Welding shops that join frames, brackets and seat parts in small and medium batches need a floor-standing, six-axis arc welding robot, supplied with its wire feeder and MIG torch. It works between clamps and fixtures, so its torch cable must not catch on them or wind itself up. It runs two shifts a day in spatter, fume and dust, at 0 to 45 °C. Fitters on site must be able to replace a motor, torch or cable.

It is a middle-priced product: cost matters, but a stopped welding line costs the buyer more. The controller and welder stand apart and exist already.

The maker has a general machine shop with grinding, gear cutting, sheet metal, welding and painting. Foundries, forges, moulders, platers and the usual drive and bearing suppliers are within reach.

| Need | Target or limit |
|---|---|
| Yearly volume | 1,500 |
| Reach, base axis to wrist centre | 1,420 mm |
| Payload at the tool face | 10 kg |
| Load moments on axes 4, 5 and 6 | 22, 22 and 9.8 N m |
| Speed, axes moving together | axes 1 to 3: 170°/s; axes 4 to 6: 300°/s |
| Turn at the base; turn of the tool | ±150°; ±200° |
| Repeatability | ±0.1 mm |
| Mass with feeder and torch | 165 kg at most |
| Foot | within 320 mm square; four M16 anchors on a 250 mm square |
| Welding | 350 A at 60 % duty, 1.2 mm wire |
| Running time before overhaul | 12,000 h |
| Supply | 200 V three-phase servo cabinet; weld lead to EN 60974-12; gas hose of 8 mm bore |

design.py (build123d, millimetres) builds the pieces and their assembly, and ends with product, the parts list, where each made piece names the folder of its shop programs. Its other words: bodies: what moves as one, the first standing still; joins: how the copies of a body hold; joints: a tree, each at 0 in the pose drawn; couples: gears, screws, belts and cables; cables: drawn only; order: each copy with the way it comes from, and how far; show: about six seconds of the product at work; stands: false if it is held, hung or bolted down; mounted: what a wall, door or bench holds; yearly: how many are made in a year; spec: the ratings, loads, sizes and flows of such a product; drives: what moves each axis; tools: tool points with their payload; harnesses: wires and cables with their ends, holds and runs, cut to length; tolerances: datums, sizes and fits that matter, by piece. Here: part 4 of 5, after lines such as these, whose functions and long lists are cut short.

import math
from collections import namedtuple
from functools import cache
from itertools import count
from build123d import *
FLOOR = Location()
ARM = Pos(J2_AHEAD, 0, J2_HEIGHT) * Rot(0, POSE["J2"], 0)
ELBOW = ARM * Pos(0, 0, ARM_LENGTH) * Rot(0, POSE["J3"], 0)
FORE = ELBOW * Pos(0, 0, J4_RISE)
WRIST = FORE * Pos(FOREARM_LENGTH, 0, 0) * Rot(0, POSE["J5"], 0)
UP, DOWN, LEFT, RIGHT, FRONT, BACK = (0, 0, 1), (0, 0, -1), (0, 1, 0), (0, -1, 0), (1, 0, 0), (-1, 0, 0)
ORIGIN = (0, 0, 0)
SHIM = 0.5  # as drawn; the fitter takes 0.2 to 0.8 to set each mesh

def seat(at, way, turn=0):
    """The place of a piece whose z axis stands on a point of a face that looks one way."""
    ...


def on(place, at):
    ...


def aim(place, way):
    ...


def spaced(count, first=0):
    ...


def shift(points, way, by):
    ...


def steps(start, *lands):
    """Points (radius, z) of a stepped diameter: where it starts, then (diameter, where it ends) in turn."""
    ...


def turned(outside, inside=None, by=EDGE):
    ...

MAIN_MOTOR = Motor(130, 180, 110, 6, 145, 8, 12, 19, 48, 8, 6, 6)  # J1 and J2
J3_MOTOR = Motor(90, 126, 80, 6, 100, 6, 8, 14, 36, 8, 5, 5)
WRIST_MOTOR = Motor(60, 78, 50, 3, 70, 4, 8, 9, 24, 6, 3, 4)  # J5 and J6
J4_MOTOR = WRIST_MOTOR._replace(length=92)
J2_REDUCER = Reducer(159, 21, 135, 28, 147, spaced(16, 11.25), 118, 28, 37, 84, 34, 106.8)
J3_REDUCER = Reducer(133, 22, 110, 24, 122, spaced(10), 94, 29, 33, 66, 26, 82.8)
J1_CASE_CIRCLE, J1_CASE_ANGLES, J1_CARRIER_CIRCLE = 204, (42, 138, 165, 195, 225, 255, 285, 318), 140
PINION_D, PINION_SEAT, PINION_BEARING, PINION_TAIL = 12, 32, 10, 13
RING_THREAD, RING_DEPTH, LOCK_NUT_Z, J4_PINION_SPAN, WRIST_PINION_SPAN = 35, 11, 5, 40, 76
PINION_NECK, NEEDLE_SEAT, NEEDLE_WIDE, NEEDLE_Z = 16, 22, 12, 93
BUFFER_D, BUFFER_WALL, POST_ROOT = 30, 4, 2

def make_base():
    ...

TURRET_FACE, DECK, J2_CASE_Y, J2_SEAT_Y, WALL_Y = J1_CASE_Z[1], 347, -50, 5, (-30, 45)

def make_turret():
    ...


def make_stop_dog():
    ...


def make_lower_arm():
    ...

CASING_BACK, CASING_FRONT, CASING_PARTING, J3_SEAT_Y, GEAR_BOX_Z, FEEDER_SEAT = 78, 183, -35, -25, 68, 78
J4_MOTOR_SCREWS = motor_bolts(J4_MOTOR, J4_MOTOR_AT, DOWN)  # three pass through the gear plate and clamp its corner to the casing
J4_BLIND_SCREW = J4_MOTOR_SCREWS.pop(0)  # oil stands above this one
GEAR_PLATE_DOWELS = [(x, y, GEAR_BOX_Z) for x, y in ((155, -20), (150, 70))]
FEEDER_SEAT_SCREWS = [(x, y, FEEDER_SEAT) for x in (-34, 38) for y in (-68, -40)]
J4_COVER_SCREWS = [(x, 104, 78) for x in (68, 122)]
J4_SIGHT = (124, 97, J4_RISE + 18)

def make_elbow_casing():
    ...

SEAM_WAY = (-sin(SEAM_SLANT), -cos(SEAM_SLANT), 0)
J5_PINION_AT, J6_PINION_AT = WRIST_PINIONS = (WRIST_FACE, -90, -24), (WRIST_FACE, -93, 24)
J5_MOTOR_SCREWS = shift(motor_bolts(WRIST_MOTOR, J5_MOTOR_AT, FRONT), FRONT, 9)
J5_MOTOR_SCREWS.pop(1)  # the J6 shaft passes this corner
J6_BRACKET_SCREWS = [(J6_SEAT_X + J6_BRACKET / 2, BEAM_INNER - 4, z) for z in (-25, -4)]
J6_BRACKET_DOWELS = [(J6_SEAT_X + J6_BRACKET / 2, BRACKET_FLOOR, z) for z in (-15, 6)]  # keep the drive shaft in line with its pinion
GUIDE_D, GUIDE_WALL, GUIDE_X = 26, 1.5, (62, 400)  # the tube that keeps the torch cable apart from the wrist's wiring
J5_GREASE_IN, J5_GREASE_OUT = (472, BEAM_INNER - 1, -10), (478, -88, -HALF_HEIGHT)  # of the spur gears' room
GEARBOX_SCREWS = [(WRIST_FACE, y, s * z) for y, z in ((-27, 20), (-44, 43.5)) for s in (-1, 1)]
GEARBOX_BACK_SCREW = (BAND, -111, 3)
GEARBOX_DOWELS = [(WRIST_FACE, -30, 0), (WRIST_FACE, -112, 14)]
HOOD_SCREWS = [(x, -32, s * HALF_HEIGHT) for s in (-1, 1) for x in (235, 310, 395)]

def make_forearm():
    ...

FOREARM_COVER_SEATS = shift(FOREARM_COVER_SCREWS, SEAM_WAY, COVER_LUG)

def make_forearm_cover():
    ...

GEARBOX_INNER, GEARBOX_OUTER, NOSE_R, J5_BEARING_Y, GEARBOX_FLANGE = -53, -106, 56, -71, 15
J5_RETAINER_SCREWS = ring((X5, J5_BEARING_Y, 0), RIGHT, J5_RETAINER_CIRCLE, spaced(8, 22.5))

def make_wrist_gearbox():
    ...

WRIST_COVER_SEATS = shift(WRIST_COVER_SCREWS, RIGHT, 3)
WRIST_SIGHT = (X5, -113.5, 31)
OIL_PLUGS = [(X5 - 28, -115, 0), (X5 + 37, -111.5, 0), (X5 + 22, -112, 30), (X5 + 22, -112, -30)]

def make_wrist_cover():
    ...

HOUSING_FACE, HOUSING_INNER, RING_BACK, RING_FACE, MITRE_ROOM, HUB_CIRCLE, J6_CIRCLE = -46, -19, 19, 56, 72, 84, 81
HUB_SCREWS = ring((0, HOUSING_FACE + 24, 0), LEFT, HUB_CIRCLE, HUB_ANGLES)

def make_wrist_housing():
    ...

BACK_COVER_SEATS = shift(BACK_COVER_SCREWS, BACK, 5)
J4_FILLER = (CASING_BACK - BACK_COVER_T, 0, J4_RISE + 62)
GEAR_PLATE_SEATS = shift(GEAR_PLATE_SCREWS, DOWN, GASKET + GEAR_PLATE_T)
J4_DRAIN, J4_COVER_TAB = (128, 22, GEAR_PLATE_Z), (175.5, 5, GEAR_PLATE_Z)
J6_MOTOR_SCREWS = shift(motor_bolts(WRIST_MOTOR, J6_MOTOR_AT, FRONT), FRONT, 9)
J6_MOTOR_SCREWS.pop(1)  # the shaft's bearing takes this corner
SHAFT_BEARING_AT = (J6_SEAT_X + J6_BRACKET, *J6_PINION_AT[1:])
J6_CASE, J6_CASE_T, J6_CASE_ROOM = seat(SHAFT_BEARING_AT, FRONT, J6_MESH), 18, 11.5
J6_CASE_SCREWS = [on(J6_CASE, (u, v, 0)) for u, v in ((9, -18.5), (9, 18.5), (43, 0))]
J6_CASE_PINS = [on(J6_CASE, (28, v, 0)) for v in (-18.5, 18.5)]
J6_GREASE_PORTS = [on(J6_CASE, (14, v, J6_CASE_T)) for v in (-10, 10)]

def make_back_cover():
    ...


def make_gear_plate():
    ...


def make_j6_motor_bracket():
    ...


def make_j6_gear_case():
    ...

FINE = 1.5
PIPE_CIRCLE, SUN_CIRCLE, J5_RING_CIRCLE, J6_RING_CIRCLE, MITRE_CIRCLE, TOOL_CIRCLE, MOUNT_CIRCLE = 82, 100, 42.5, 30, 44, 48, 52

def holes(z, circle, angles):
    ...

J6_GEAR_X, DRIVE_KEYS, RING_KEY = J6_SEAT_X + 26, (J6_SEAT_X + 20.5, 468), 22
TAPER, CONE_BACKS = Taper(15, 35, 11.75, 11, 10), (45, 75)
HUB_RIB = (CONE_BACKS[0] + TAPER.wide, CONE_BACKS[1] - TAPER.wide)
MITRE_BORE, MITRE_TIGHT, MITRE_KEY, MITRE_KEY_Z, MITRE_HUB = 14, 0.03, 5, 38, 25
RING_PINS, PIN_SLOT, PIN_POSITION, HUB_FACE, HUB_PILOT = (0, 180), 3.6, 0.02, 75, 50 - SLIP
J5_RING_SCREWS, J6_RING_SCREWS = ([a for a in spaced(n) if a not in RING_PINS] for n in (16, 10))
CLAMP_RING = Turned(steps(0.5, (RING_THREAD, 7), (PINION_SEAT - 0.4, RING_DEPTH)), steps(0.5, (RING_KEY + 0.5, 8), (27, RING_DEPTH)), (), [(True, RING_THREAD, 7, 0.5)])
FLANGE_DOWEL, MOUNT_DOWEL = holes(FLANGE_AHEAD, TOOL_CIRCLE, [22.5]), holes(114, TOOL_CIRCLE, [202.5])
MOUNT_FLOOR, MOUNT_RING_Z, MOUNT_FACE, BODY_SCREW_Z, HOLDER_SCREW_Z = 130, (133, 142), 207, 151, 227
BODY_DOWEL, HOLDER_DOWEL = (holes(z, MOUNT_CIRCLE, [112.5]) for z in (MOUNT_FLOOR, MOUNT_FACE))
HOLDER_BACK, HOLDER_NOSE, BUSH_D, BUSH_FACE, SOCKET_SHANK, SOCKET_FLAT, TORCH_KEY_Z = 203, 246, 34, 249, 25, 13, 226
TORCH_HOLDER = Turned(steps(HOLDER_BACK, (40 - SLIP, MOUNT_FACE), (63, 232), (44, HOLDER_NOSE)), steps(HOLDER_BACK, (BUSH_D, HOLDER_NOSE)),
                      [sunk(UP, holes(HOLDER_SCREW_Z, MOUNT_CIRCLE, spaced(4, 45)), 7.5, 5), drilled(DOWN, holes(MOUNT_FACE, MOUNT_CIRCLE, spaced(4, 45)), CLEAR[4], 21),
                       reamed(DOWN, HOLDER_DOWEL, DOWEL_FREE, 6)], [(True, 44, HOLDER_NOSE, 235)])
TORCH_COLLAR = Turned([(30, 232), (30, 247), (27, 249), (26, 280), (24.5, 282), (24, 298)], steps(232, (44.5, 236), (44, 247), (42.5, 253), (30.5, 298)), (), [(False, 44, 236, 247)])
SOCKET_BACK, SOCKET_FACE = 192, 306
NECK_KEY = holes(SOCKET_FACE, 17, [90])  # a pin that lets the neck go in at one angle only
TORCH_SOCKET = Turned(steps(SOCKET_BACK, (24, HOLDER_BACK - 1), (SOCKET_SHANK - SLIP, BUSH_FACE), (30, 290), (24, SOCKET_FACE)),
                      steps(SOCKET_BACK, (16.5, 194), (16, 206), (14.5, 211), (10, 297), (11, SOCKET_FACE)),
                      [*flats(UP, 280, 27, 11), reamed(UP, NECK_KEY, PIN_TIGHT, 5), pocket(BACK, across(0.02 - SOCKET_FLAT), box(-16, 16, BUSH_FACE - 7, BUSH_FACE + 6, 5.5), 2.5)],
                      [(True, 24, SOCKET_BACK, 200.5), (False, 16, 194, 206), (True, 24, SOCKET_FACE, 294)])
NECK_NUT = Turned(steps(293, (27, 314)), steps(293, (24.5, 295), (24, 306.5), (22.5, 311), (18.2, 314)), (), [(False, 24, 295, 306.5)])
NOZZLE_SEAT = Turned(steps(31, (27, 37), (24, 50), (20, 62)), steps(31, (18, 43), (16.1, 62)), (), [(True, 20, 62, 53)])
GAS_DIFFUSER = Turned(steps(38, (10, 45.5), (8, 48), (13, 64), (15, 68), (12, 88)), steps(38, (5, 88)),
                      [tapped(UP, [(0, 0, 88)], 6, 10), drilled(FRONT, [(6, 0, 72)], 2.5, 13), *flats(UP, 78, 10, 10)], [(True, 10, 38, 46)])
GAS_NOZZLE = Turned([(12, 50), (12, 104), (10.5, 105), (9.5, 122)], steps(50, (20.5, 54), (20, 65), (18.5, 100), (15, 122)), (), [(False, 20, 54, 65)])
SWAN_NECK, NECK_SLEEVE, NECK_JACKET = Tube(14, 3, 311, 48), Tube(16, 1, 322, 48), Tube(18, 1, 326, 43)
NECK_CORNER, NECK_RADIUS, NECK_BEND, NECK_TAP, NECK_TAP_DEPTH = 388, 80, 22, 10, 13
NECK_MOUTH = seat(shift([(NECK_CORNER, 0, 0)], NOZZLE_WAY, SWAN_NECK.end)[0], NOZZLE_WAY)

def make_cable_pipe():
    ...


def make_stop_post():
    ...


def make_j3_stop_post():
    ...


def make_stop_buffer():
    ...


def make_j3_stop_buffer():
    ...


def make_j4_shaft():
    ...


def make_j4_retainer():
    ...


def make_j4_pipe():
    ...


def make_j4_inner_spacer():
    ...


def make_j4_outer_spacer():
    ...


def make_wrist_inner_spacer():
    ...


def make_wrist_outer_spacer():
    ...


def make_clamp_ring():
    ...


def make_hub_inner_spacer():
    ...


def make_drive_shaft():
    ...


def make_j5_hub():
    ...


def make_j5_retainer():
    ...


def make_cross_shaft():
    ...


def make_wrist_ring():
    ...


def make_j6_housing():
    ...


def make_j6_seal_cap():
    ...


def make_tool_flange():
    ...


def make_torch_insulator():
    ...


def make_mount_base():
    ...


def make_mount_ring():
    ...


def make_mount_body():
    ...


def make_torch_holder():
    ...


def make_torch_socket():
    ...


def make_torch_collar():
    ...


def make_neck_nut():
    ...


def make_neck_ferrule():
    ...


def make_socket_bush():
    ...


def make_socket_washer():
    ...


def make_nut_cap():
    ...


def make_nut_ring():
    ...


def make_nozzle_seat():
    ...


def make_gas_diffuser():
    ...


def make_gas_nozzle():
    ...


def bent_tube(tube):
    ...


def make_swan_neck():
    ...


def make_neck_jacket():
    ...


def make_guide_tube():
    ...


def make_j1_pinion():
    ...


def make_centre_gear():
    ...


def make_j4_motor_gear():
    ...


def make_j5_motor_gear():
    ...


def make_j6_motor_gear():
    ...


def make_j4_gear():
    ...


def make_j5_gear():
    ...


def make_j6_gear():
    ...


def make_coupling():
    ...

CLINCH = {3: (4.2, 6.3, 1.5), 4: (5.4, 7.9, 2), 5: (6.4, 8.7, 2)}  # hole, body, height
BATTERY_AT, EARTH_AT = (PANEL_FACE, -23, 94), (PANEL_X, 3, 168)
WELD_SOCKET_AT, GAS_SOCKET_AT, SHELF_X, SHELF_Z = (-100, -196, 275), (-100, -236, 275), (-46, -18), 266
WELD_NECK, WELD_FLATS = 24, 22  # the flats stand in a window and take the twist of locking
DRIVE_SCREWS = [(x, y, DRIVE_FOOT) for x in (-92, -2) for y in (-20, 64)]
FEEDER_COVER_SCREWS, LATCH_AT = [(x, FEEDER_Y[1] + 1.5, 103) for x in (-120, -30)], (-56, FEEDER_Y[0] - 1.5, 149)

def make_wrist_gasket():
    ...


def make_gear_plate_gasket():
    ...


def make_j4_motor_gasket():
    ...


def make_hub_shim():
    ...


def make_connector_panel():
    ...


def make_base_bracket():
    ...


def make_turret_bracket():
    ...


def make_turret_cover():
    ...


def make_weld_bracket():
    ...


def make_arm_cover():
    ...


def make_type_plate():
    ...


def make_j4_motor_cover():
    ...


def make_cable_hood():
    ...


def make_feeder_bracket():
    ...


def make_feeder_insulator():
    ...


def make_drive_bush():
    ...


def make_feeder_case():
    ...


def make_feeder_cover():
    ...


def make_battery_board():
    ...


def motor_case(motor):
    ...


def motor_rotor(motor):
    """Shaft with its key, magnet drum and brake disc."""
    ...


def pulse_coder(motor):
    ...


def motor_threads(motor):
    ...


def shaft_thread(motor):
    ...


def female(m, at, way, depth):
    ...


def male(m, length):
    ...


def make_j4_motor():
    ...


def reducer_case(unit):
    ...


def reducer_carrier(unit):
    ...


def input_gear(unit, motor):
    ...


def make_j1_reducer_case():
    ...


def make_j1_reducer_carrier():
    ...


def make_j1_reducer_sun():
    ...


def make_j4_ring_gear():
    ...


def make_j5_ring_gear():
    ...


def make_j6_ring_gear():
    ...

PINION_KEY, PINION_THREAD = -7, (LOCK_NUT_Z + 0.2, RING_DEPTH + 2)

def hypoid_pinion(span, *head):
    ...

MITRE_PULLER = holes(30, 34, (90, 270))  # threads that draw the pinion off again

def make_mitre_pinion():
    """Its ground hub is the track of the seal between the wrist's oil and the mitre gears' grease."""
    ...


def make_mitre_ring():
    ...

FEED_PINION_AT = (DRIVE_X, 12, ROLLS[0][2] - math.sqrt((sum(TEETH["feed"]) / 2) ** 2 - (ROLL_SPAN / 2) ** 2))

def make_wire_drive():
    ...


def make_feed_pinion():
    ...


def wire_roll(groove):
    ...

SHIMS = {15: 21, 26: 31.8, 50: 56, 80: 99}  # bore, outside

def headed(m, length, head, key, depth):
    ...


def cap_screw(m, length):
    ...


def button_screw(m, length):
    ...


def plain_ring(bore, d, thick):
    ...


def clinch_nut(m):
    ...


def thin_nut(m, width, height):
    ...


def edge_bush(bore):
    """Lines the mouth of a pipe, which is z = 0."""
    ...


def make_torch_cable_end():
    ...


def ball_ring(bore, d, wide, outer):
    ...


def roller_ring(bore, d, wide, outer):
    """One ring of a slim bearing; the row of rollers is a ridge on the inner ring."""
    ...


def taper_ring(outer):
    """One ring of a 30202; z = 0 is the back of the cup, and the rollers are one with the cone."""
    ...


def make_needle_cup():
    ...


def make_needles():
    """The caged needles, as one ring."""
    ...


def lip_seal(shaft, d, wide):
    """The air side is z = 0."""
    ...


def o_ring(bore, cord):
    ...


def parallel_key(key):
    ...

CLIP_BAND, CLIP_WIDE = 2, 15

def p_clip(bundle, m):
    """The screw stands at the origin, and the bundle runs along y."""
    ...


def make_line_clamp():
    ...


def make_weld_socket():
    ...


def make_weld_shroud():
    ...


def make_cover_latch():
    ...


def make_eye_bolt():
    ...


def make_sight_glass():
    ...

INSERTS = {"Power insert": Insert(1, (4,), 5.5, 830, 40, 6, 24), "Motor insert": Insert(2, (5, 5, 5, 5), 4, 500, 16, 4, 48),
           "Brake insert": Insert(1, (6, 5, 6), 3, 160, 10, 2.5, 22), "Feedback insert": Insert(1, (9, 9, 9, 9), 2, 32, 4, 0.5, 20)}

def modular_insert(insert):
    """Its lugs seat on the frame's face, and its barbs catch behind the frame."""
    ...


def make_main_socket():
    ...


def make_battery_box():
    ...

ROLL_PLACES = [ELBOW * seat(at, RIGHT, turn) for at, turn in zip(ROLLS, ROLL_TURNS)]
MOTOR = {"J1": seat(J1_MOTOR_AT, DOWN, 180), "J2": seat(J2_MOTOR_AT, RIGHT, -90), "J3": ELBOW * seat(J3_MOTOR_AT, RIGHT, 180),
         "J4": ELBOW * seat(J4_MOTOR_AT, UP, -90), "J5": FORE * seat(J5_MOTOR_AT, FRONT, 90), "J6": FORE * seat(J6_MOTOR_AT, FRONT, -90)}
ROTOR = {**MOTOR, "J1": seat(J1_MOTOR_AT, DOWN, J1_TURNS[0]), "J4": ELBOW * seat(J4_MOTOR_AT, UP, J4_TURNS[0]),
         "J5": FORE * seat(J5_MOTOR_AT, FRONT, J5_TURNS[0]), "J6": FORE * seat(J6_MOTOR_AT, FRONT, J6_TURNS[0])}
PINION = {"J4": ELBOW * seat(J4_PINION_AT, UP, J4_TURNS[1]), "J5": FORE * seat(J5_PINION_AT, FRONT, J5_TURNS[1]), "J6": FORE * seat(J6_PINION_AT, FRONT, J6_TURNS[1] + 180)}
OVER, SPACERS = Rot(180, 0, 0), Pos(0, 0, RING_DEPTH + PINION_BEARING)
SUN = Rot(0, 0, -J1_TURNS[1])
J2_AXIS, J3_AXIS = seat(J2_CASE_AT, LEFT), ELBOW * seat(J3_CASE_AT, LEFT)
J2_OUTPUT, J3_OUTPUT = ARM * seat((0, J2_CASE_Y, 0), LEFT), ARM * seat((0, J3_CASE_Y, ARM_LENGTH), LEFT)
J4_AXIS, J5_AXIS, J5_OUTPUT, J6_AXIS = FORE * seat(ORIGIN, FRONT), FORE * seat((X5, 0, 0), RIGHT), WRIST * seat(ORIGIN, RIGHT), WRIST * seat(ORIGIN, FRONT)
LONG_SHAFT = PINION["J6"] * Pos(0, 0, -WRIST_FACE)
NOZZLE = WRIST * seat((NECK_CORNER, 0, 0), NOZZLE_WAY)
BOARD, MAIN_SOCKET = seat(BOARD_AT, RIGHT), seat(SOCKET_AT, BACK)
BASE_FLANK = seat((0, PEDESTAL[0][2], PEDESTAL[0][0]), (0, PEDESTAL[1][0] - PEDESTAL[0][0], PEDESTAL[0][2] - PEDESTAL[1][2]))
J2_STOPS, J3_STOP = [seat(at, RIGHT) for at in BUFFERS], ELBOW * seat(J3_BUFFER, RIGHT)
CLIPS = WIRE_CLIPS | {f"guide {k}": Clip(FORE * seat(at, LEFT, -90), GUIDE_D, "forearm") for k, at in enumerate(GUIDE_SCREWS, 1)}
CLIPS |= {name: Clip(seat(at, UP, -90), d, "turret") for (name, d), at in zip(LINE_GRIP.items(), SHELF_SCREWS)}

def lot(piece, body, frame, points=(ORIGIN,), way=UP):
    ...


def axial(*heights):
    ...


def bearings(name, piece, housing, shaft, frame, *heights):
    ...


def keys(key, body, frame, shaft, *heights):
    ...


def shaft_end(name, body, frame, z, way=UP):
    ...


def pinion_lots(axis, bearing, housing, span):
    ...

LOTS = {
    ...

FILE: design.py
    **{name: parts for axis in ("J4", "J5", "J6") for name, parts in shaft_end(f"{axis} motor gear", f"{axis} rotor", ROTOR[axis], 24.5).items()},
    "J4 motor": lot("Screw M4x30", "elbow", ELBOW, shift(J4_MOTOR_SCREWS, DOWN, J4_MOTOR.flange), DOWN),
    "J4 motor blind": lot("Screw M4x14", "elbow", ELBOW, shift([J4_BLIND_SCREW], DOWN, J4_MOTOR.flange), DOWN),
    "gear plate": lot("Screw M5x20", "elbow", ELBOW, GEAR_PLATE_SEATS, DOWN),
    "gear plate dowels": lot("Dowel", "elbow", ELBOW, shift(GEAR_PLATE_DOWELS, UP, 6), DOWN),
    "J4 drain": lot("Grease plug", "elbow", ELBOW, [J4_DRAIN], DOWN),
    "J4 filler": lot("Grease plug", "elbow", ELBOW, [J4_FILLER], BACK),
    "back cover ring": lot("O-ring 151", "elbow", J4_AXIS, axial(CASING_BACK + 0.8), DOWN),
    "J4 pipe bush": lot("Edge bush 50", "forearm", J4_AXIS, axial(66), DOWN),
    "J4 cover tab washer": lot("Lock washer M4", "elbow", ELBOW, shift([J4_COVER_TAB], DOWN, 1.5), DOWN),
    "J4 cover tab": lot("Button screw M4x8", "elbow", ELBOW, shift([J4_COVER_TAB], DOWN, 2.4), DOWN),
    "back cover": lot("Screw M5x16", "elbow", ELBOW, BACK_COVER_SEATS, BACK),
    "J4 motor cover": lot("Screw M5x10", "elbow", ELBOW, shift(J4_COVER_SCREWS, LEFT, 1.5), LEFT),
    "J4 sight": lot("Sight glass", "elbow", ELBOW, [J4_SIGHT], LEFT),
    "J5 motor": lot("Screw M4x16", "forearm", FORE, J5_MOTOR_SCREWS, FRONT),
    "J6 motor": lot("Screw M4x16", "forearm", FORE, J6_MOTOR_SCREWS, FRONT),
    "J6 bracket": lot("Screw M5x16", "forearm", FORE, J6_BRACKET_SCREWS, LEFT),
    "J6 bracket dowels": lot("Pull dowel", "forearm", FORE, shift(J6_BRACKET_DOWELS, RIGHT, 6), LEFT),
    "J6 case pins": lot("Pin", "forearm", FORE, shift(J6_CASE_PINS, BACK, 4), FRONT),
    "J6 case": lot("Screw M3x20", "forearm", FORE, shift(J6_CASE_SCREWS, FRONT, 14), FRONT),
    "J6 case seal": lot("Lip seal 12", "forearm", FORE * J6_CASE, axial(J6_CASE_T - 0.5), DOWN),
    "J6 grease ports": lot("Sealing bolt M5x5", "forearm", FORE, J6_GREASE_PORTS, FRONT),
    "J5 grease in": lot("Sealing bolt M5x5", "forearm", FORE, [J5_GREASE_IN], LEFT),
    "J5 grease out": lot("Sealing bolt M5x5", "forearm", FORE, [J5_GREASE_OUT], DOWN),
    **bearings("shaft bearing", "Bearing 698", "forearm", "J6 pinion", LONG_SHAFT, SHAFT_BEARING_AT[0] - 6),
    **{f"shaft key {k}": keys(3, "J6 pinion", LONG_SHAFT, 10, z) for k, z in enumerate(DRIVE_KEYS, 1)},
    **{f"{axis} pinion key": keys(3, f"{axis} pinion", frame, 10, PINION_KEY) for axis, frame in PINION.items()},
    "coupling": lot("Set screw M4x4", "J6 pinion", PINION["J6"], [(-9, 0, -8)], BACK),
    **pinion_lots("J5", "Sealed bearing 7201", "forearm", WRIST_PINION_SPAN),
    **pinion_lots("J6", "Sealed bearing 7201", "forearm", WRIST_PINION_SPAN),
    "gearbox dowels": lot("Dowel", "forearm", FORE, shift(GEARBOX_DOWELS, BACK, 6), FRONT),
    "pinion seals": lot("Lip seal 18", "forearm", FORE, shift(WRIST_PINIONS, FRONT, WRIST_PINION_SPAN + 3), FRONT),
    "needle cups": lot("Needle bearing cup", "forearm", FORE, shift(WRIST_PINIONS, FRONT, NEEDLE_Z), FRONT),
    **{f"{axis} needles": lot("Needle bearing needles", f"{axis} pinion", PINION[axis], axial(NEEDLE_Z)) for axis in ("J5", "J6")},
    "gearbox": lot("Screw M5x25", "forearm", FORE, shift(GEARBOX_SCREWS, FRONT, GEARBOX_FLANGE), FRONT),
    "gearbox back": lot("Screw M5x30", "forearm", FORE, [GEARBOX_BACK_SCREW], BACK),

    **bearings("J5 bearing", "Crossed roller 50", "forearm", "wrist", J5_AXIS, -J5_BEARING_Y - 8),
    "J5 retainer": lot("Screw M3x8", "forearm", FORE, shift(J5_RETAINER_SCREWS, RIGHT, 3), RIGHT),
    "J5 seal": lot("Lip seal 56", "forearm", J5_AXIS, axial(-GEARBOX_INNER)),
    "J5 ring gear": lot("Screw M3x12", "wrist", J5_OUTPUT, holes(80, J5_RING_CIRCLE, J5_RING_SCREWS)),
    "J5 ring pins": lot("Hardened pin", "wrist", J5_OUTPUT, holes(HUB_FACE - 5, J5_RING_CIRCLE, RING_PINS)),
    **bearings("mitre bearing", "Bearing 30202", "wrist", "cross shaft", J5_OUTPUT * OVER, -HUB_RIB[0]),
    **bearings("cross bearing", "Bearing 30202", "wrist", "cross shaft", J5_OUTPUT, HUB_RIB[1]),
    "J6 ring gear": lot("Screw M4x10", "cross shaft", J5_OUTPUT, holes(105, J6_RING_CIRCLE, J6_RING_SCREWS)),
    "J6 ring pins": lot("Hardened pin", "cross shaft", J5_OUTPUT, holes(95, J6_RING_CIRCLE, RING_PINS)),
    "J5 shim": lot("Shim 50", "wrist", J5_OUTPUT, axial(71)),
    "J6 shim": lot("Shim 15", "cross shaft", J5_OUTPUT, axial(CONE_BACKS[1])),
    "mitre shim": lot("Shim 15", "cross shaft", J5_OUTPUT, axial(CONE_BACKS[0] - SHIM)),
    "cross seal": lot("Lip seal 25", "wrist", J5_OUTPUT, axial(39)),
    "mitre key": keys(MITRE_KEY, "cross shaft", J5_OUTPUT, MITRE_BORE, MITRE_KEY_Z),
    "mitre pinion washer": lot("Wide washer M5", "cross shaft", J5_OUTPUT, axial(30), DOWN),
    "mitre pinion screw": lot("Button screw M5x12", "cross shaft", J5_OUTPUT, axial(27.5), DOWN),
    "wrist housing": lot("Screw M4x30", "wrist", WRIST, HUB_SCREWS, LEFT),
    "wrist cover": lot("Screw M4x12", "forearm", FORE, WRIST_COVER_SEATS, RIGHT),
    "wrist sight": lot("Sight glass", "forearm", FORE, [WRIST_SIGHT], RIGHT),
    "oil plugs": lot("Sealing bolt M5x5", "forearm", FORE, OIL_PLUGS, RIGHT),
    "forearm cover": lot("Screw M4x16", "forearm", FORE, FOREARM_COVER_SEATS, SEAM_WAY),
    "hood below": lot("Button screw M4x8", "forearm", FORE, shift(HOOD_SCREWS[:3], DOWN, 1.5), DOWN),
    "hood above": lot("Button screw M4x8", "forearm", FORE, shift(HOOD_SCREWS[3:], UP, 1.5)),
    **bearings("J6 bearing", "Crossed roller 50", "wrist", "tool", J6_AXIS, 60),
    "J6 seal": lot("Lip seal 56", "wrist", J6_AXIS, axial(88), DOWN),
    "mitre ring": lot("Screw M3x30", "tool", J6_AXIS, holes(32, MITRE_CIRCLE, spaced(8)), DOWN),
    "J6 unit": lot("Screw M4x35", "wrist", J6_AXIS, holes(83, J6_CIRCLE, spaced(6, 30))),
    "insulator": lot("Screw M4x12", "tool", J6_AXIS, holes(105, TOOL_CIRCLE, spaced(4))),
    "mount": lot("Screw M4x12", "tool", J6_AXIS, holes(118, TOOL_CIRCLE, spaced(4, 45))),
    "flange dowel": lot("Dowel", "tool", J6_AXIS, shift(FLANGE_DOWEL, DOWN, 6)),
    "mount dowel": lot("Dowel", "tool", J6_AXIS, shift(MOUNT_DOWEL, DOWN, 8)),
    "body dowel": lot("Dowel", "tool", J6_AXIS, shift(BODY_DOWEL, DOWN, 7)),
    "mount body": lot("Screw M4x30", "tool", J6_AXIS, holes(BODY_SCREW_Z, MOUNT_CIRCLE, spaced(4))),
    "holder dowel": lot("Dowel", "tool", J6_AXIS, shift(HOLDER_DOWEL, DOWN, 7)),
    "holder": lot("Screw M4x30", "tool", J6_AXIS, holes(HOLDER_SCREW_Z, MOUNT_CIRCLE, spaced(4, 45))),
    "bush key": keys(3, "tool", J6_AXIS, BUSH_D, TORCH_KEY_Z),
    "torch socket nut": lot("Lock nut M24", "tool", J6_AXIS, axial(HOLDER_BACK - 3), DOWN),
    "neck key": lot("Pin", "tool", J6_AXIS, shift(NECK_KEY, DOWN, 5)),
    "neck ring": lot("O-ring 9", "tool", J6_AXIS, axial(300.7), DOWN),
    "feeder bracket": lot("Screw M6x16", "elbow", ELBOW, shift(FEEDER_SEAT_SCREWS, UP, 6)),
    "drive bushes": lot("Drive bush", "elbow", ELBOW, DRIVE_SCREWS),
    "wire drive": lot("Screw M6x35", "elbow", ELBOW, shift(DRIVE_SCREWS, UP, 2)),
    "feeder cover": lot("Button screw M4x10", "elbow", ELBOW, FEEDER_COVER_SCREWS, LEFT),
    **{f"{name} clip": lot(f"P-clip {clip.bundle}", clip.body, clip.place) for name, clip in CLIPS.items()},
    **{f"{name} clip washer": lot("Washer M5", clip.body, clip.place, axial(CLIP_BAND - 0.2)) for name, clip in CLIPS.items()},
    **{f"{name} clip screw": lot("Screw M5x8", clip.body, clip.place, axial(CLIP_BAND + 0.8)) for name, clip in CLIPS.items()},
}


def places(piece):
    return [place for parts in LOTS.values() if parts.piece == piece for place in parts.places]


def copies(name):
    """The names of the copies in a lot."""
    piece, earlier = LOTS[name].piece, list(LOTS.values())[:list(LOTS).index(name)]
    first = sum(len(parts.places) for parts in earlier if parts.piece == piece)
    return [f"{piece}-{first + k + 1}" for k in range(len(LOTS[name].places))]


def each(piece, shape):
    return [place * shape for place in places(piece)]


if __name__ == "__main__":
    post, buffer, feed_roll, pressure_roll = make_stop_post(), make_stop_buffer(), wire_roll(0.7), wire_roll(0.3)
    main_motor, main_rotor, main_coder = motor_case(MAIN_MOTOR), motor_rotor(MAIN_MOTOR), pulse_coder(MAIN_MOTOR)
    wrist_motor, wrist_rotor, wrist_coder = motor_case(WRIST_MOTOR), motor_rotor(WRIST_MOTOR), pulse_coder(WRIST_MOTOR)
    wrist_pinion = hypoid_pinion(WRIST_PINION_SPAN, *steps(WRIST_PINION_SPAN + 12, (PINION_NECK, 114), (11.6, 138)))
    inner_spacer, outer_spacer, clamp_ring = make_wrist_inner_spacer(), make_wrist_outer_spacer(), make_clamp_ring()
    assembly = Compound(children=[
        FLOOR * make_base(),  # Base-1
        FLOOR * make_connector_panel(),  # Connector panel-1
        FLOOR * make_base_bracket(),  # Base bracket-1
        BOARD * make_battery_board(),  # Battery board-1
        MAIN_SOCKET * make_main_socket(),  # Main socket-1
        *each("Power insert", modular_insert(INSERTS["Power insert"])),  # Power insert
        *each("Motor insert", modular_insert(INSERTS["Motor insert"])),  # Motor insert
        *each("Brake insert", modular_insert(INSERTS["Brake insert"])),  # Brake insert
        *each("Feedback insert", modular_insert(INSERTS["Feedback insert"])),  # Feedback insert
        seat(BATTERY_AT, BACK) * make_battery_box(),  # Battery box-1
        BASE_FLANK * Pos(-12, -23) * make_type_plate(),  # Type plate-1
        FLOOR * make_stop_dog(),  # Stop dog-1
        FLOOR * make_cable_pipe(),  # Cable pipe-1
        FLOOR * make_j1_reducer_carrier(),  # J1 reducer carrier-1
        FLOOR * make_j1_reducer_case(),  # J1 reducer case-1
        SUN * make_j1_reducer_sun(),  # J1 reducer sun-1
        SUN * make_centre_gear(),  # Centre gear-1
        ROTOR["J1"] * make_j1_pinion(),  # J1 pinion-1
        FLOOR * make_turret(),  # Turret-1
        FLOOR * make_turret_bracket(),  # Turret bracket-1
        FLOOR * make_turret_cover(),  # Turret cover-1
        FLOOR * make_weld_bracket(),  # Weld bracket-1
        seat(WELD_SOCKET_AT, FRONT, 90) * make_weld_socket(),  # Weld socket-1
        seat(WELD_SOCKET_AT, FRONT, 90) * make_weld_shroud(),  # Weld shroud-1
        seat(GAS_SOCKET_AT, FRONT) * turned(steps(-30, (9, -14), (16, 0), (22, 18)), steps(-30, (5, 18))),  # Gas socket-1
        *[place * post for place in J2_STOPS],  # Stop post
        *[place * Pos(0, 0, POST_ROOT) * buffer for place in J2_STOPS],  # Stop buffer
        J3_STOP * make_j3_stop_post(),  # J3 stop post-1
        J3_STOP * Pos(0, 0, POST_ROOT) * make_j3_stop_buffer(),  # J3 stop buffer-1
        *[MOTOR[axis] * main_motor for axis in ("J1", "J2")],  # Main motor
        *[ROTOR[axis] * main_rotor for axis in ("J1", "J2")],  # Main rotor
        *[MOTOR[axis] * main_coder for axis in ("J1", "J2")],  # Main encoder
        J2_AXIS * reducer_case(J2_REDUCER),  # J2 reducer case-1
        J2_OUTPUT * reducer_carrier(J2_REDUCER),  # J2 reducer carrier-1
        ROTOR["J2"] * input_gear(J2_REDUCER, MAIN_MOTOR),  # J2 input gear-1
        ARM * make_lower_arm(),  # Lower arm-1
        ARM * make_arm_cover(),  # Arm cover-1
        J3_AXIS * reducer_case(J3_REDUCER),  # J3 reducer case-1
        J3_OUTPUT * reducer_carrier(J3_REDUCER),  # J3 reducer carrier-1
        ROTOR["J3"] * input_gear(J3_REDUCER, J3_MOTOR),  # J3 input gear-1
        MOTOR["J3"] * motor_case(J3_MOTOR),  # J3 motor-1
        ROTOR["J3"] * motor_rotor(J3_MOTOR),  # J3 rotor-1
        MOTOR["J3"] * pulse_coder(J3_MOTOR),  # J3 encoder-1
        ELBOW * make_elbow_casing(),  # Elbow casing-1
        ELBOW * make_back_cover(),  # Back cover-1
        ELBOW * make_gear_plate(),  # Gear plate-1
        ELBOW * make_gear_plate_gasket(),  # Gear plate gasket-1
        MOTOR["J4"] * make_j4_motor_gasket(),  # J4 motor gasket-1
        ELBOW * make_j4_motor_cover(),  # J4 motor cover-1
        MOTOR["J4"] * make_j4_motor(),  # J4 motor-1
        ROTOR["J4"] * motor_rotor(J4_MOTOR),  # J4 rotor-1
        MOTOR["J4"] * pulse_coder(J4_MOTOR),  # J4 encoder-1
        ROTOR["J4"] * make_j4_motor_gear(),  # J4 motor gear-1
        PINION["J4"] * OVER * make_j4_gear(),  # J4 gear-1
        PINION["J4"] * hypoid_pinion(J4_PINION_SPAN, *steps(J4_PINION_SPAN + 12, (17.6, 81))),  # J4 hypoid pinion-1
        PINION["J4"] * SPACERS * make_j4_inner_spacer(),  # J4 inner spacer-1
        PINION["J4"] * SPACERS * make_j4_outer_spacer(),  # J4 outer spacer-1
        *[place * clamp_ring for place in PINION.values()],  # Clamp ring
        J4_AXIS * make_j4_ring_gear(),  # J4 ring gear-1
        J4_AXIS * make_j4_shaft(),  # J4 shaft-1
        J4_AXIS * make_j4_retainer(),  # J4 retainer-1
        J4_AXIS * make_j4_pipe(),  # J4 pipe-1
        FORE * make_forearm(),  # Forearm-1
        FORE * make_forearm_cover(),  # Forearm cover-1
        FORE * make_cable_hood(),  # Cable hood-1
        FORE * make_j6_motor_bracket(),  # J6 motor bracket-1
        FORE * make_j6_gear_case(),  # J6 gear case-1
        J4_AXIS * Pos(0, 0, GUIDE_X[0]) * make_guide_tube(),  # Guide tube-1
        *[MOTOR[axis] * wrist_motor for axis in ("J5", "J6")],  # Wrist motor
        *[ROTOR[axis] * wrist_rotor for axis in ("J5", "J6")],  # Wrist rotor
        *[MOTOR[axis] * wrist_coder for axis in ("J5", "J6")],  # Wrist encoder
        ROTOR["J5"] * make_j5_motor_gear(),  # J5 motor gear-1
        ROTOR["J6"] * make_j6_motor_gear(),  # J6 motor gear-1
        PINION["J5"] * OVER * make_j5_gear(),  # J5 gear-1
        LONG_SHAFT * Pos(0, 0, J6_GEAR_X) * OVER * make_j6_gear(),  # J6 gear-1
        LONG_SHAFT * make_drive_shaft(),  # Drive shaft-1
        PINION["J6"] * OVER * make_coupling(),  # Coupling-1
        *[PINION[axis] * wrist_pinion for axis in ("J5", "J6")],  # Wrist hypoid pinion
        *[PINION[axis] * SPACERS * inner_spacer for axis in ("J5", "J6")],  # Wrist inner spacer
        *[PINION[axis] * SPACERS * outer_spacer for axis in ("J5", "J6")],  # Wrist outer spacer
        FORE * make_wrist_gearbox(),  # Wrist gearbox-1
        FORE * make_wrist_cover(),  # Wrist cover-1
        FORE * make_wrist_gasket(),  # Wrist gasket-1
        J5_AXIS * make_j5_retainer(),  # J5 retainer-1
        J5_OUTPUT * make_j5_hub(),  # J5 hub-1
        J5_OUTPUT * make_j5_ring_gear(),  # J5 ring gear-1
        J5_OUTPUT * make_j6_ring_gear(),  # J6 ring gear-1
        J5_OUTPUT * make_cross_shaft(),  # Cross shaft-1
        J5_OUTPUT * Pos(0, 0, CONE_BACKS[0] + TAPER.cone) * make_hub_inner_spacer(),  # Hub inner spacer-1
        J5_OUTPUT * make_hub_shim(),  # Hub shim-1
        J5_OUTPUT * make_mitre_pinion(),  # Mitre pinion-1
        WRIST * make_wrist_housing(),  # Wrist housing-1
        J6_AXIS * make_wrist_ring(),  # Wrist ring-1
        J6_AXIS * make_mitre_ring(),  # Mitre ring-1
        J6_AXIS * make_j6_housing(),  # J6 housing-1
        J6_AXIS * make_j6_seal_cap(),  # J6 seal cap-1
        J6_AXIS * make_tool_flange(),  # Tool flange-1
        J6_AXIS * make_torch_insulator(),  # Torch insulator-1
        J6_AXIS * make_mount_base(),  # Mount base-1
        J6_AXIS * make_mount_ring(),  # Mount ring-1
        J6_AXIS * make_mount_body(),  # Mount body-1
        J6_AXIS * make_torch_holder(),  # Torch holder-1
        J6_AXIS * make_torch_socket(),  # Torch socket-1
        J6_AXIS * make_torch_collar(),  # Torch collar-1
        J6_AXIS * make_neck_nut(),  # Neck nut-1
        J6_AXIS * make_nut_cap(),  # Nut cap-1
        J6_AXIS * make_nut_ring(),  # Nut ring-1
        J6_AXIS * make_socket_bush(),  # Socket bush-1
        J6_AXIS * Pos(0, 0, HOLDER_BACK) * OVER * make_socket_washer(),  # Socket washer-1
        J6_AXIS * make_neck_ferrule(),  # Neck ferrule-1
        J6_AXIS * Pos(0, 0, SOCKET_BACK) * OVER * make_torch_cable_end(),  # Torch cable end-1
        WRIST * make_swan_neck(),  # Swan neck-1
        WRIST * bent_tube(NECK_SLEEVE),  # Neck sleeve-1
        WRIST * make_neck_jacket(),  # Neck jacket-1
        NOZZLE * make_nozzle_seat(),  # Nozzle seat-1
        NOZZLE * make_gas_diffuser(),  # Gas diffuser-1
        NOZZLE * Pos(0, 0, 88) * turned([(3, -8), (3, 0), (4, 0), (4, 22), (2.5, 30)], steps(-8, (1.4, 30))),  # Contact tip-1
        NOZZLE * turned(steps(48, (16, 62), (18, 64)), steps(48, (13.1, 64))),  # Nozzle insulator-1
        NOZZLE * make_gas_nozzle(),  # Gas nozzle-1
        ELBOW * make_feeder_bracket(),  # Feeder bracket-1
        ELBOW * make_feeder_insulator(),  # Feeder insulator-1
        *each("Drive bush", make_drive_bush()),  # Drive bush
        ELBOW * make_feeder_case(),  # Feeder case-1
        ELBOW * make_feeder_cover(),  # Feeder cover-1
        ELBOW * seat(LATCH_AT, RIGHT, -90) * make_cover_latch(),  # Cover latch-1
        ELBOW * make_wire_drive(),  # Wire drive-1
        ELBOW * seat(FEED_PINION_AT, RIGHT) * make_feed_pinion(),  # Feed pinion-1
        *[place * feed_roll for place in ROLL_PLACES[:2]],  # Feed roll
        *[place * pressure_roll for place in ROLL_PLACES[2:]],  # Pressure roll
        *each("Bearing 698 outer ring", ball_ring(8, 19, 6, True)),  # Bearing 698 outer ring
        *each("Bearing 698 inner ring", ball_ring(8, 19, 6, False)),  # Bearing 698 inner ring
        *each("Bearing 30202 outer ring", taper_ring(True)),  # Bearing 30202 outer ring
        *each("Bearing 30202 inner ring", taper_ring(False)),  # Bearing 30202 inner ring
        *each("Needle bearing cup", make_needle_cup()),  # Needle bearing cup
        *each("Needle bearing needles", make_needles()),  # Needle bearing needles
        *each("Bearing 7201 outer ring", roller_ring(PINION_D, PINION_SEAT, PINION_BEARING, True)),  # Bearing 7201 outer ring
        *each("Bearing 7201 inner ring", roller_ring(PINION_D, PINION_SEAT, PINION_BEARING, False)),  # Bearing 7201 inner ring
        *each("Sealed bearing 7201 outer ring", roller_ring(PINION_D, PINION_SEAT, PINION_BEARING, True)),  # Sealed bearing 7201 outer ring
        *each("Sealed bearing 7201 inner ring", roller_ring(PINION_D, PINION_SEAT, PINION_BEARING, False)),  # Sealed bearing 7201 inner ring
        *each("Bearing 6816 outer ring", roller_ring(80, 100, 10, True)),  # Bearing 6816 outer ring
        *each("Bearing 6816 inner ring", roller_ring(80, 100, 10, False)),  # Bearing 6816 inner ring
        *each("Crossed roller 80 outer ring", roller_ring(80, 120, 16, True)),  # Crossed roller 80 outer ring
        *each("Crossed roller 80 inner ring", roller_ring(80, 120, 16, False)),  # Crossed roller 80 inner ring
        *each("Crossed roller 50 outer ring", roller_ring(50, 66, 8, True)),  # Crossed roller 50 outer ring
        *each("Crossed roller 50 inner ring", roller_ring(50, 66, 8, False)),  # Crossed roller 50 inner ring
        *each("Lip seal 12", lip_seal(12, 18, 3)),  # Lip seal 12
        *each("Lip seal 18", lip_seal(18, 24, 3)),  # Lip seal 18
        *each("Lip seal 25", lip_seal(MITRE_HUB, 37, 5)),  # Lip seal 25
        *each("Lip seal 55", lip_seal(55, 70, 8)),  # Lip seal 55
        *each("Lip seal 56", lip_seal(56, 70, 8)),  # Lip seal 56
        *each("Lip seal 60", lip_seal(60, 80, 8)),  # Lip seal 60
        *each("Lip seal 90", lip_seal(90, 110, 12)),  # Lip seal 90
        *each("O-ring 9", o_ring(9.4, 1)),  # O-ring 9
        *each("O-ring 52", o_ring(52.6, 1.5)),  # O-ring 52
        *each("O-ring 61", o_ring(61.8, 2)),  # O-ring 61
        *each("O-ring 76", o_ring(76.8, 2)),  # O-ring 76
        *each("O-ring 82", o_ring(82.8, 2)),  # O-ring 82
        *each("O-ring 106", o_ring(106.8, 2)),  # O-ring 106
        *each("O-ring 131", o_ring(131.8, 2)),  # O-ring 131
        *each("O-ring 151", o_ring(151.6, 2)),  # O-ring 151
        *each("O-ring 178", o_ring(178.8, 2)),  # O-ring 178
        *each("Key 3", parallel_key(3)),  # Key 3
        *each("Key 5", parallel_key(MITRE_KEY)),  # Key 5
        *each("Dowel", turned(steps(0, (4, 12)))),  # Dowel
        *each("Pin", turned(steps(0, (3, 8)), by=0.3)),  # Pin
        *each("Hardened pin", turned(steps(0, (3, 10)), by=0.3)),  # Hardened pin
        *each("Pull dowel", turned(steps(0, (5, 16)), steps(0, (0, 10), (3, 16)))),  # Pull dowel
        *each("Shim 15", plain_ring(15, SHIMS[15], SHIM)),  # Shim 15
        *each("Shim 26", plain_ring(26, SHIMS[26], SHIM)),  # Shim 26
        *each("Shim 50", plain_ring(50, SHIMS[50], SHIM)),  # Shim 50
        *each("Shim 80", plain_ring(80, SHIMS[80], SHIM)),  # Shim 80
        *each("Edge bush 50", edge_bush(50)),  # Edge bush 50
        *each("Edge bush 53", edge_bush(53)),  # Edge bush 53
        *each("P-clip 27", p_clip(27, 5)),  # P-clip 27
        *each("P-clip 26", p_clip(GUIDE_D, 5)),  # P-clip 26
        *each("P-clip 19", p_clip(19, 5)),  # P-clip 19
        *each("P-clip 16", p_clip(16, 5)),  # P-clip 16
        *each("P-clip 14", p_clip(14, 5)),  # P-clip 14
        *each("P-clip 13.5", p_clip(13.5, 5)),  # P-clip 13.5
        *each("P-clip 8", p_clip(8, 5)),  # P-clip 8
        *each("P-clip 5", p_clip(5, 5)),  # P-clip 5
        *each("Line clamp", make_line_clamp()),  # Line clamp
        *each("Eye bolt", make_eye_bolt()),  # Eye bolt
        *each("Sight glass", make_sight_glass()),  # Sight glass
        *each("Grease plug", headed(10, 8, [(7.5, 0), (7.5, 4), (7, 4.5)], 5, 4)),  # Grease plug
        *each("Sealing bolt M5x5", button_screw(5, 5)),  # Sealing bolt M5x5
        *each("Board spacer", plain_ring(3.2, 6, 5)),  # Board spacer
        *each("Washer M4", plain_ring(4.3, 12, 2)),  # Washer M4
        *each("Wide washer M5", plain_ring(5.3, 24, 2.5)),  # Wide washer M5
        *each("Lock washer M4", plain_ring(4.1, 7.6, 0.9)),  # Lock washer M4
        *each("Clinch nut M3", clinch_nut(3)),  # Clinch nut M3
        *each("Clinch nut M4", clinch_nut(4)),  # Clinch nut M4
        *each("Clinch nut M5", clinch_nut(5)),  # Clinch nut M5
        *each("Thin nut M12", thin_nut(12, 18, 6)),  # Thin nut M12
        *each("Thin nut M16", thin_nut(16, 24, 8)),  # Thin nut M16
        *each("Lock nut M24", thin_nut(24, 30, 6)),  # Lock nut M24
        *each("Washer M5", plain_ring(5.3, 10, 1)),  # Washer M5
        *each("Washer M6", plain_ring(6.4, 26, 2)),  # Washer M6
        *each("Set screw M4x4", headed(4, 4, [], 2, 1.6)),  # Set screw M4x4
        *each("Button screw M4x8", button_screw(4, 8)),  # Button screw M4x8
        *each("Button screw M4x10", button_screw(4, 10)),  # Button screw M4x10
        *each("Button screw M5x12", button_screw(5, 12)),  # Button screw M5x12
        *each("Screw M3x8", cap_screw(3, 8)),  # Screw M3x8
        *each("Screw M3x10", cap_screw(3, 10)),  # Screw M3x10
        *each("Screw M3x12", cap_screw(3, 12)),  # Screw M3x12
        *each("Screw M3x20", cap_screw(3, 20)),  # Screw M3x20
        *each("Screw M3x30", cap_screw(3, 30)),  # Screw M3x30
        *each("Screw M4x6", cap_screw(4, 6)),  # Screw M4x6
        *each("Screw M4x8", cap_screw(4, 8)),  # Screw M4x8
        *each("Screw M4x10", cap_screw(4, 10)),  # Screw M4x10
        *each("Screw M4x12", cap_screw(4, 12)),  # Screw M4x12
        *each("Screw M4x14", cap_screw(4, 14)),  # Screw M4x14
        *each("Screw M4x16", cap_screw(4, 16)),  # Screw M4x16
        *each("Screw M4x30", cap_screw(4, 30)),  # Screw M4x30
        *each("Screw M4x35", cap_screw(4, 35)),  # Screw M4x35
        *each("Screw M5x8", cap_screw(5, 8)),  # Screw M5x8
        *each("Screw M5x10", cap_screw(5, 10)),  # Screw M5x10
        *each("Screw M5x12", cap_screw(5, 12)),  # Screw M5x12
        *each("Screw M5x16", cap_screw(5, 16)),  # Screw M5x16
        *each("Screw M5x20", cap_screw(5, 20)),  # Screw M5x20
        *each("Screw M5x25", cap_screw(5, 25)),  # Screw M5x25
        *each("Screw M5x30", cap_screw(5, 30)),  # Screw M5x30
        *each("Screw M5x45", cap_screw(5, 45)),  # Screw M5x45
        *each("Screw M6x12", cap_screw(6, 12)),  # Screw M6x12
        *each("Screw M6x16", cap_screw(6, 16)),  # Screw M6x16
        *each("Screw M6x20", cap_screw(6, 20)),  # Screw M6x20
        *each("Screw M6x35", cap_screw(6, 35)),  # Screw M6x35
        *each("Screw M6x50", cap_screw(6, 50)),  # Screw M6x50
        *each("Screw M6x80", cap_screw(6, 80)),  # Screw M6x80
        *each("Screw M8x16", cap_screw(8, 16)),  # Screw M8x16
        *each("Screw M8x25", cap_screw(8, 25)),  # Screw M8x25
        *each("Screw M8x40", cap_screw(8, 40)),  # Screw M8x40
        *each("Screw M8x90", cap_screw(8, 90)),  # Screw M8x90
        *each("Screw M10x50", cap_screw(10, 50)),  # Screw M10x50
        *each("Screw M10x55", cap_screw(10, 55)),  # Screw M10x55
        *each("Screw M10x70", cap_screw(10, 70)),  # Screw M10x70
        *each("Screw M12x80", cap_screw(12, 80)),  # Screw M12x80
    ])

# ---------------------------------------------------------------- pieces
YELLOW, RED, BLACK, GREY, STEEL, BLACKENED, ZINC = "#e3c21c paint", "#8f1f2c paint", "black paint", "dark grey paint", "ground steel", "blackened steel", "zinc steel"
A356, ALLOY, C45, GEAR_STEEL, SHEET_STEEL, BRASS = "aluminium A356", "aluminium 6061-T6", "steel C45", "case-hardening steel 16MnCr5", "steel DC01", "brass C360"

MADE = {
    ("ductile iron", GREY): ["Base"],  # its lug outlasts the J1 stop dog
    ("ductile iron", YELLOW): ["Turret"],  # its slot outlasts the J1 stop dog
    (A356, YELLOW): ["Lower arm", "Elbow casing", "Forearm", "Forearm cover", "Wrist gearbox", "Wrist cover", "Wrist housing"],
    (ALLOY, YELLOW): ["Back cover", "Gear plate"],
    (ALLOY, "aluminium"): ["J6 motor bracket", "J6 gear case", "Mount ring", "Torch holder"],
    ("aluminium 5052-H32", "aluminium"): ["Type plate"],
    (ALLOY, "#38383e paint"): ["Mount base", "Mount body"],
    (GEAR_STEEL, STEEL): ["J1 pinion", "Centre gear", "J4 motor gear", "J5 motor gear", "J6 motor gear", "J4 gear", "J5 gear", "J6 gear"],
    (C45, STEEL): ["Cable pipe", "J4 shaft", "J4 retainer", "J4 pipe", "J4 inner spacer", "J4 outer spacer", "Wrist inner spacer", "Wrist outer spacer",
                   "Hub inner spacer", "Clamp ring", "Coupling", "J5 retainer", "Cross shaft"],
    ("hardened shaft steel", STEEL): ["Drive shaft"],
    ("structural steel S355", BLACKENED): ["Stop dog"],
    ("alloy steel 42CrMo4", BLACKENED): ["Stop post"],  # bar as sold, quenched and tempered
    (C45, BLACKENED): ["J3 stop post", "J5 hub", "J6 housing", "J6 seal cap", "Tool flange"],
    (SHEET_STEEL, YELLOW): ["Turret cover", "Arm cover", "J4 motor cover", "Cable hood"],
    (SHEET_STEEL, GREY): ["Connector panel"],
    (SHEET_STEEL, RED): ["Feeder case", "Feeder cover"],
    (SHEET_STEEL, ZINC): ["Base bracket", "Turret bracket"],
    ("mild steel S235", BLACK): ["Weld bracket", "Feeder bracket"],
    ("phenolic laminate", "black plastic"): ["Torch collar"],
    ("acetal (POM)", "black plastic"): ["Feeder insulator", "Drive bush"],
    ("PA6", "black plastic"): ["Guide tube"],
    ("phenolic laminate", "#38383e plastic"): ["Torch insulator", "Socket bush", "Socket washer", "Nut cap"],
    ("PTFE", "white plastic"): ["Wrist ring"],
    ("rubber NBR", "black rubber"): ["Stop buffer", "J3 stop buffer"],
    ("rubber NBR", "grey rubber"): ["Wrist gasket", "Gear plate gasket", "J4 motor gasket"],
    (BRASS, "brass"): ["Torch socket", "Neck nut", "Neck ferrule", "Nozzle seat", "Gas diffuser", "Gas nozzle"],
    (BRASS, "nickel"): ["Nut ring"],
    ("copper", "copper"): ["Swan neck"],
    ("stainless steel 304", "stainless steel"): ["Neck jacket", "Hub shim"],
    ("FR4", "green plastic"): ["Battery board"],
}
THREADED = {"Torch holder": TORCH_HOLDER, "Torch socket": TORCH_SOCKET, "Neck nut": NECK_NUT, "Gas diffuser": GAS_DIFFUSER, "Nozzle seat": NOZZLE_SEAT,
            "Gas nozzle": GAS_NOZZLE, "Torch collar": TORCH_COLLAR, "Clamp ring": CLAMP_RING}
pieces = {name: {"folder": name.lower().replace(" ", "_"), "material": material, "finish": finish} for (material, finish), names in MADE.items() for name in names}
for name, spec in THREADED.items():
    pieces[name]["threads"] = [{"male": outer, "d": d, "pitch": FINE, "from": (0, 0, a), "to": (0, 0, b)} for outer, d, a, b in spec.threads]
pieces["Swan neck"]["threads"] = [female(NECK_TAP, on(NECK_MOUTH, ORIGIN), aim(NECK_MOUTH, DOWN), NECK_TAP_DEPTH)]


def bought(name, finish, grams, material="steel", threads=()):
    return {"bought": name, "finish": finish, "grams": grams, "material": material, **({"threads": threads} if threads else {})}


def servo(piece, name, motor, grams, threads=()):
    return {f"{piece} motor": bought(name, BLACK, grams[0], threads=threads), f"{piece} rotor": bought(name, STEEL, grams[1], threads=shaft_thread(motor)),
            f"{piece} encoder": bought(name, "#b8322c plastic", grams[2], "PBT-GF30")}


def cycloidal(axis, name, unit, grams):
    return {f"{axis} reducer case": bought(name, BLACKENED, grams[0], threads=[female(6, at, DOWN, 16) for at in holes(0, unit.circle, unit.angles)]),
            f"{axis} reducer carrier": bought(name, BLACKENED, grams[1]), f"{axis} input gear": bought(name, STEEL, grams[2])}


J1_UNIT, J4_SET, WRIST_SET = "hollow cycloidal reducer RV-50C, 490 N m", "hypoid reducer set 40:1, ring 130, lapped pair", "hypoid reducer set 45:1, ring 80, lapped pair"
WIRE_DRIVE = "four-roll MIG wire drive, gear motor 42 V 100 W, with sprung pressure rolls, torch swivel, tachometer and gas valve"
WELD_INPUT = "shrouded twist-lock panel plug for welding cable 50 mm2, EN 60974-12, 13 mm pin, 400 A"
PINION_THREADS = [female(4, (0, 0, -PINION_TAIL), UP, 10), {"male": True, "d": PINION_D, "pitch": FINE, "from": (0, 0, PINION_THREAD[0]), "to": (0, 0, PINION_THREAD[1])}]
pieces |= {
    **servo("Main", "AC servo motor 130 frame, 200 V 2.5 kW 8 N m, 5000 rpm at most, with shaft seal, brake and absolute encoder", MAIN_MOTOR, (7000, 2300, 300)),
    **servo("J3", "AC servo motor 90 frame, 200 V 1 kW 4 N m, 5000 rpm at most, with shaft seal, brake and absolute encoder", J3_MOTOR, (2800, 800, 200)),
    **servo("J4", "AC servo motor 60 frame, 200 V 400 W 1.27 N m, 6000 rpm at most, with shaft seal, brake and absolute encoder", J4_MOTOR, (1100, 340, 60)),
    **servo("Wrist", "AC servo motor 60 frame, 200 V 200 W 0.64 N m, 6000 rpm at most, with shaft seal, brake and absolute encoder", WRIST_MOTOR, (850, 270, 60), motor_threads(WRIST_MOTOR)),
    "J1 reducer case": bought(J1_UNIT, BLACKENED, 6900, threads=[female(10, at, DOWN, 20) for at in holes(TURRET_FACE, J1_CASE_CIRCLE, J1_CASE_ANGLES)]),
    "J1 reducer carrier": bought(J1_UNIT, BLACKENED, 7700, threads=[female(4, at, UP, 8) for at in holes(211, PIPE_CIRCLE, spaced(4, 45))]),
    "J1 reducer sun": bought(J1_UNIT, STEEL, 900, threads=[female(5, at, DOWN, 12) for at in holes(298, SUN_CIRCLE, spaced(6))]),
    **cycloidal("J2", "cycloidal reducer Fine Cyclo DA25 119:1, 571 N m", J2_REDUCER, (2200, 4100, 250)),
    **cycloidal("J3", "cycloidal reducer RV-25N 126:1, 245 N m", J3_REDUCER, (1400, 2400, 160)),
    "J4 ring gear": bought(J4_SET, STEEL, 1350),
    "J4 hypoid pinion": bought(J4_SET, STEEL, 130, threads=PINION_THREADS),
    "J5 ring gear": bought(WRIST_SET, STEEL, 190),
    "J6 ring gear": bought(WRIST_SET, STEEL, 170),
    "Wrist hypoid pinion": bought(WRIST_SET, STEEL, 125, threads=PINION_THREADS),
    "Mitre pinion": bought("mitre gear module 2, 33 teeth, bore 14 with keyway, hub ground, hardened, lapped in pairs", STEEL, 190, threads=[female(5, at, UP, 7) for at in MITRE_PULLER]),
    "Mitre ring": bought("mitre gear module 2, 33 teeth, bore 38, hardened, lapped in pairs", STEEL, 290),
    "Wire drive": bought(WIRE_DRIVE, "dark grey plastic", 2600, "PA6-GF30",
                         [female(4, at, RIGHT, 10) for at in shift(FEEDER_COVER_SCREWS, RIGHT, 1.5)] + [female(5, shift([LATCH_AT], LEFT, 1.5)[0], LEFT, 12)]),
    "Cover latch": bought("single-wing screw M5x8, nylon grip", "black plastic", 11, "PA6", male(5, 8)),
    "Feed pinion": bought(WIRE_DRIVE, STEEL, 300),
    "Feed roll": bought(WIRE_DRIVE, STEEL, 130),
    "Pressure roll": bought(WIRE_DRIVE, STEEL, 130),
    "Main socket": bought("heavy-duty bulkhead housing size 24B, with snap-in frame for six module places and leading earth contact", "grey paint", 280, "aluminium"),
    **{piece: bought(f"modular insert for heavy-duty connector, {sum(insert.rows)} crimp contacts, {insert.volts} V {insert.amps} A", "grey plastic", insert.grams, "PC V0")
       for piece, insert in INSERTS.items()},
    "Battery box": bought("panel battery box with four C cells, 6 V", "black plastic", 360, "ABS"),
    "Weld socket": bought(WELD_INPUT, "brass", 110, "brass"),
    "Weld shroud": bought(WELD_INPUT, "black plastic", 32, "PA6-GF30", [{**female(WELD_NECK, (0, 0, 10), DOWN, 12), "male": True}]),
    "Gas socket": bought("gas hose bulkhead fitting M16x1.5", "brass", 80, "brass", male(16, 14)),
    "Torch cable end": bought("crimped end M16x1.5 of the coaxial MIG torch cable, 350 A", "brass", 60, "brass", male(16, 12)),
    "Contact tip": bought("MIG contact tip M6 for 1.2 wire", "copper", 13, "copper", male(6, 8)),
    "Nozzle insulator": bought("MIG nozzle insulator 13 x 18 x 16, alumina", "white ceramic", 4, "ceramic"),
    "Neck sleeve": bought("glass-fibre sleeving 14 x 1, silicone-coated, 4 kV, 250 C", "white rubber", 7, "silicone"),
    "Eye bolt": bought("eye bolt DIN580 M10, 230 kg, steel C15E, zinc-plated", ZINC, 93, threads=male(10, 17)),
    "Grease plug": bought("collared port plug M10 with sealing ring", BLACKENED, 12, threads=male(10, 8)),
    "Sight glass": bought("oil sight glass M16x1.5", "grey plastic", 6, "aluminium", male(16, 6)),
    "Sealing bolt M5x5": bought("sealing bolt M5x5 with bonded washer", BLACKENED, 2, threads=male(5, 5)),
    "Set screw M4x4": {"bought": "ISO4026 M4x4"},
    **{f"Button screw {size}": {"bought": f"ISO7380 {size}", "finish": BLACKENED} for size in ("M4x8", "M4x10", "M5x12")},
    **{parts.piece: {"bought": parts.piece.replace("Screw", "ISO4762"), "finish": BLACKENED} for parts in LOTS.values() if parts.piece.startswith("Screw")},
    "Washer M4": bought("shaft end washer 4.3 x 12 x 2", ZINC, 1.5),
    "Lock washer M4": bought("spring lock washer M4, DIN 127 B, 4.1 x 7.6 x 0.9", ZINC, 0.2),
    **{f"Clinch nut M{m}": {"bought": f"CLINCH M{m}"} for m in CLINCH},
    "Thin nut M16": {"bought": "ISO4035 M16x1.5"},
    "Thin nut M12": {"bought": "ISO4035 M12x1.5"},
    "Lock nut M24": bought("lock nut M24x1.5, 30 across flats, 6 high, brass", "brass", 17, "brass", [female(24, ORIGIN, UP, 6)]),
    "Washer M5": {"bought": "ISO7089 M5"},
    "Dowel": {"bought": "ISO2338 4x12"},
    "Pin": {"bought": "ISO2338 3x8"},
    "Hardened pin": bought("hardened dowel pin 3 m6 x 10, steel, ISO 8734", STEEL, 0.55),
    "Pull dowel": bought("dowel pin 5 x 16 with an M3 pulling thread, ISO 8735", STEEL, 2.1),
    **{f"Shim {d}": bought(f"shim ring {d} x {outer} x {SHIM}, steel", STEEL, round((outer ** 2 - d ** 2) * SHIM / 162, 1)) for d, outer in SHIMS.items()},
    **{f"Edge bush {d}": bought(f"rubber cable grommet for a pipe of {d} bore", "black rubber", 4, "rubber NBR") for d in (50, 53)},
    "Wide washer M5": bought("shaft end washer 5.3 x 24 x 2.5", ZINC, 8),
    "Washer M6": bought("shaft end washer 6.4 x 26 x 2", ZINC, 8),
    "Board spacer": bought("round spacer M3 x 5, bore 3.2, outside 6, nylon", "white plastic", 0.1, "PA6"),
    **{f"Key {key}": bought(f"parallel key DIN6885 A {key} x {key} x 10, steel C45", STEEL, grams, C45) for key, grams in ((3, 0.66), (5, 1.7))},
    **{f"Bearing 698 {part} ring": {"bought": "BEARING 698"} for part in ("outer", "inner")},
    **{f"Needle bearing {part}": bought("needle roller bearing HK 1612 with drawn cup, 16 x 22 x 12, 7.4 kN", STEEL, grams, "bearing steel") for part, grams in (("cup", 6.6), ("needles", 5.4))},
    **{f"{piece} {part} ring": bought(name, STEEL, grams, "bearing steel") for piece, name, masses in (
        ("Bearing 30202", "tapered roller bearing 30202 for pairing, 15 x 35 x 11.75, 15.1 kN", (16, 34)),
        ("Bearing 7201", "angular contact ball bearing 7201 B, 12 x 32 x 10, for pairing, 7.4 kN", (22, 15)),
        ("Sealed bearing 7201", "angular contact ball bearing 7201 B 2RS, 12 x 32 x 10, for pairing, greased, 7.4 kN", (22, 15)),
        ("Bearing 6816", "thin section bearing 80 x 100 x 10, radial, 15 kN", (85, 65)),
        ("Crossed roller 80", "crossed roller bearing 80 x 120 x 16, split outer ring, 42.1 kN", (402, 298)),
        ("Crossed roller 50", "crossed roller bearing RA5008, 50 x 66 x 8, 7.2 kN", (45, 35))) for part, grams in zip(("outer", "inner"), masses)},
    **{f"Lip seal {d}": bought(f"rotary shaft seal {d} x {size}, type A, nbr", "black rubber", grams, "rubber NBR")
       for d, size, grams in ((12, "18 x 3", 1), (18, "24 x 3", 1), (25, "37 x 5", 6), (55, "70 x 8", 25), (56, "70 x 8", 24), (60, "80 x 8", 39), (90, "110 x 12", 83))},
    "O-ring 9": {"bought": "ORING 9.4x1", "material": "rubber FKM"},  # on the hot neck
    **{f"O-ring {int(bore)}": {"bought": f"ORING {bore}x{cord}", "material": "rubber NBR"} for bore, cord in ((52.6, 1.5), (61.8, 2), (76.8, 2), (82.8, 2), (106.8, 2), (131.8, 2), (151.6, 2), (178.8, 2))},
    **{f"P-clip {clip.bundle}": bought(f"cable clamp for {clip.bundle} mm, band 15 wide, rubber-lined steel", "black rubber", 10) for clip in CLIPS.values()},
    "Line clamp": bought("twin cable clamp for 14 and 13.5 mm, rubber-lined steel, M6", "black rubber", 35),
}

# ---------------------------------------------------------------- mechanism
WIRE_ROLLS = ["Feed roll-1", "Feed roll-2", "Pressure roll-1", "Pressure roll-2"]
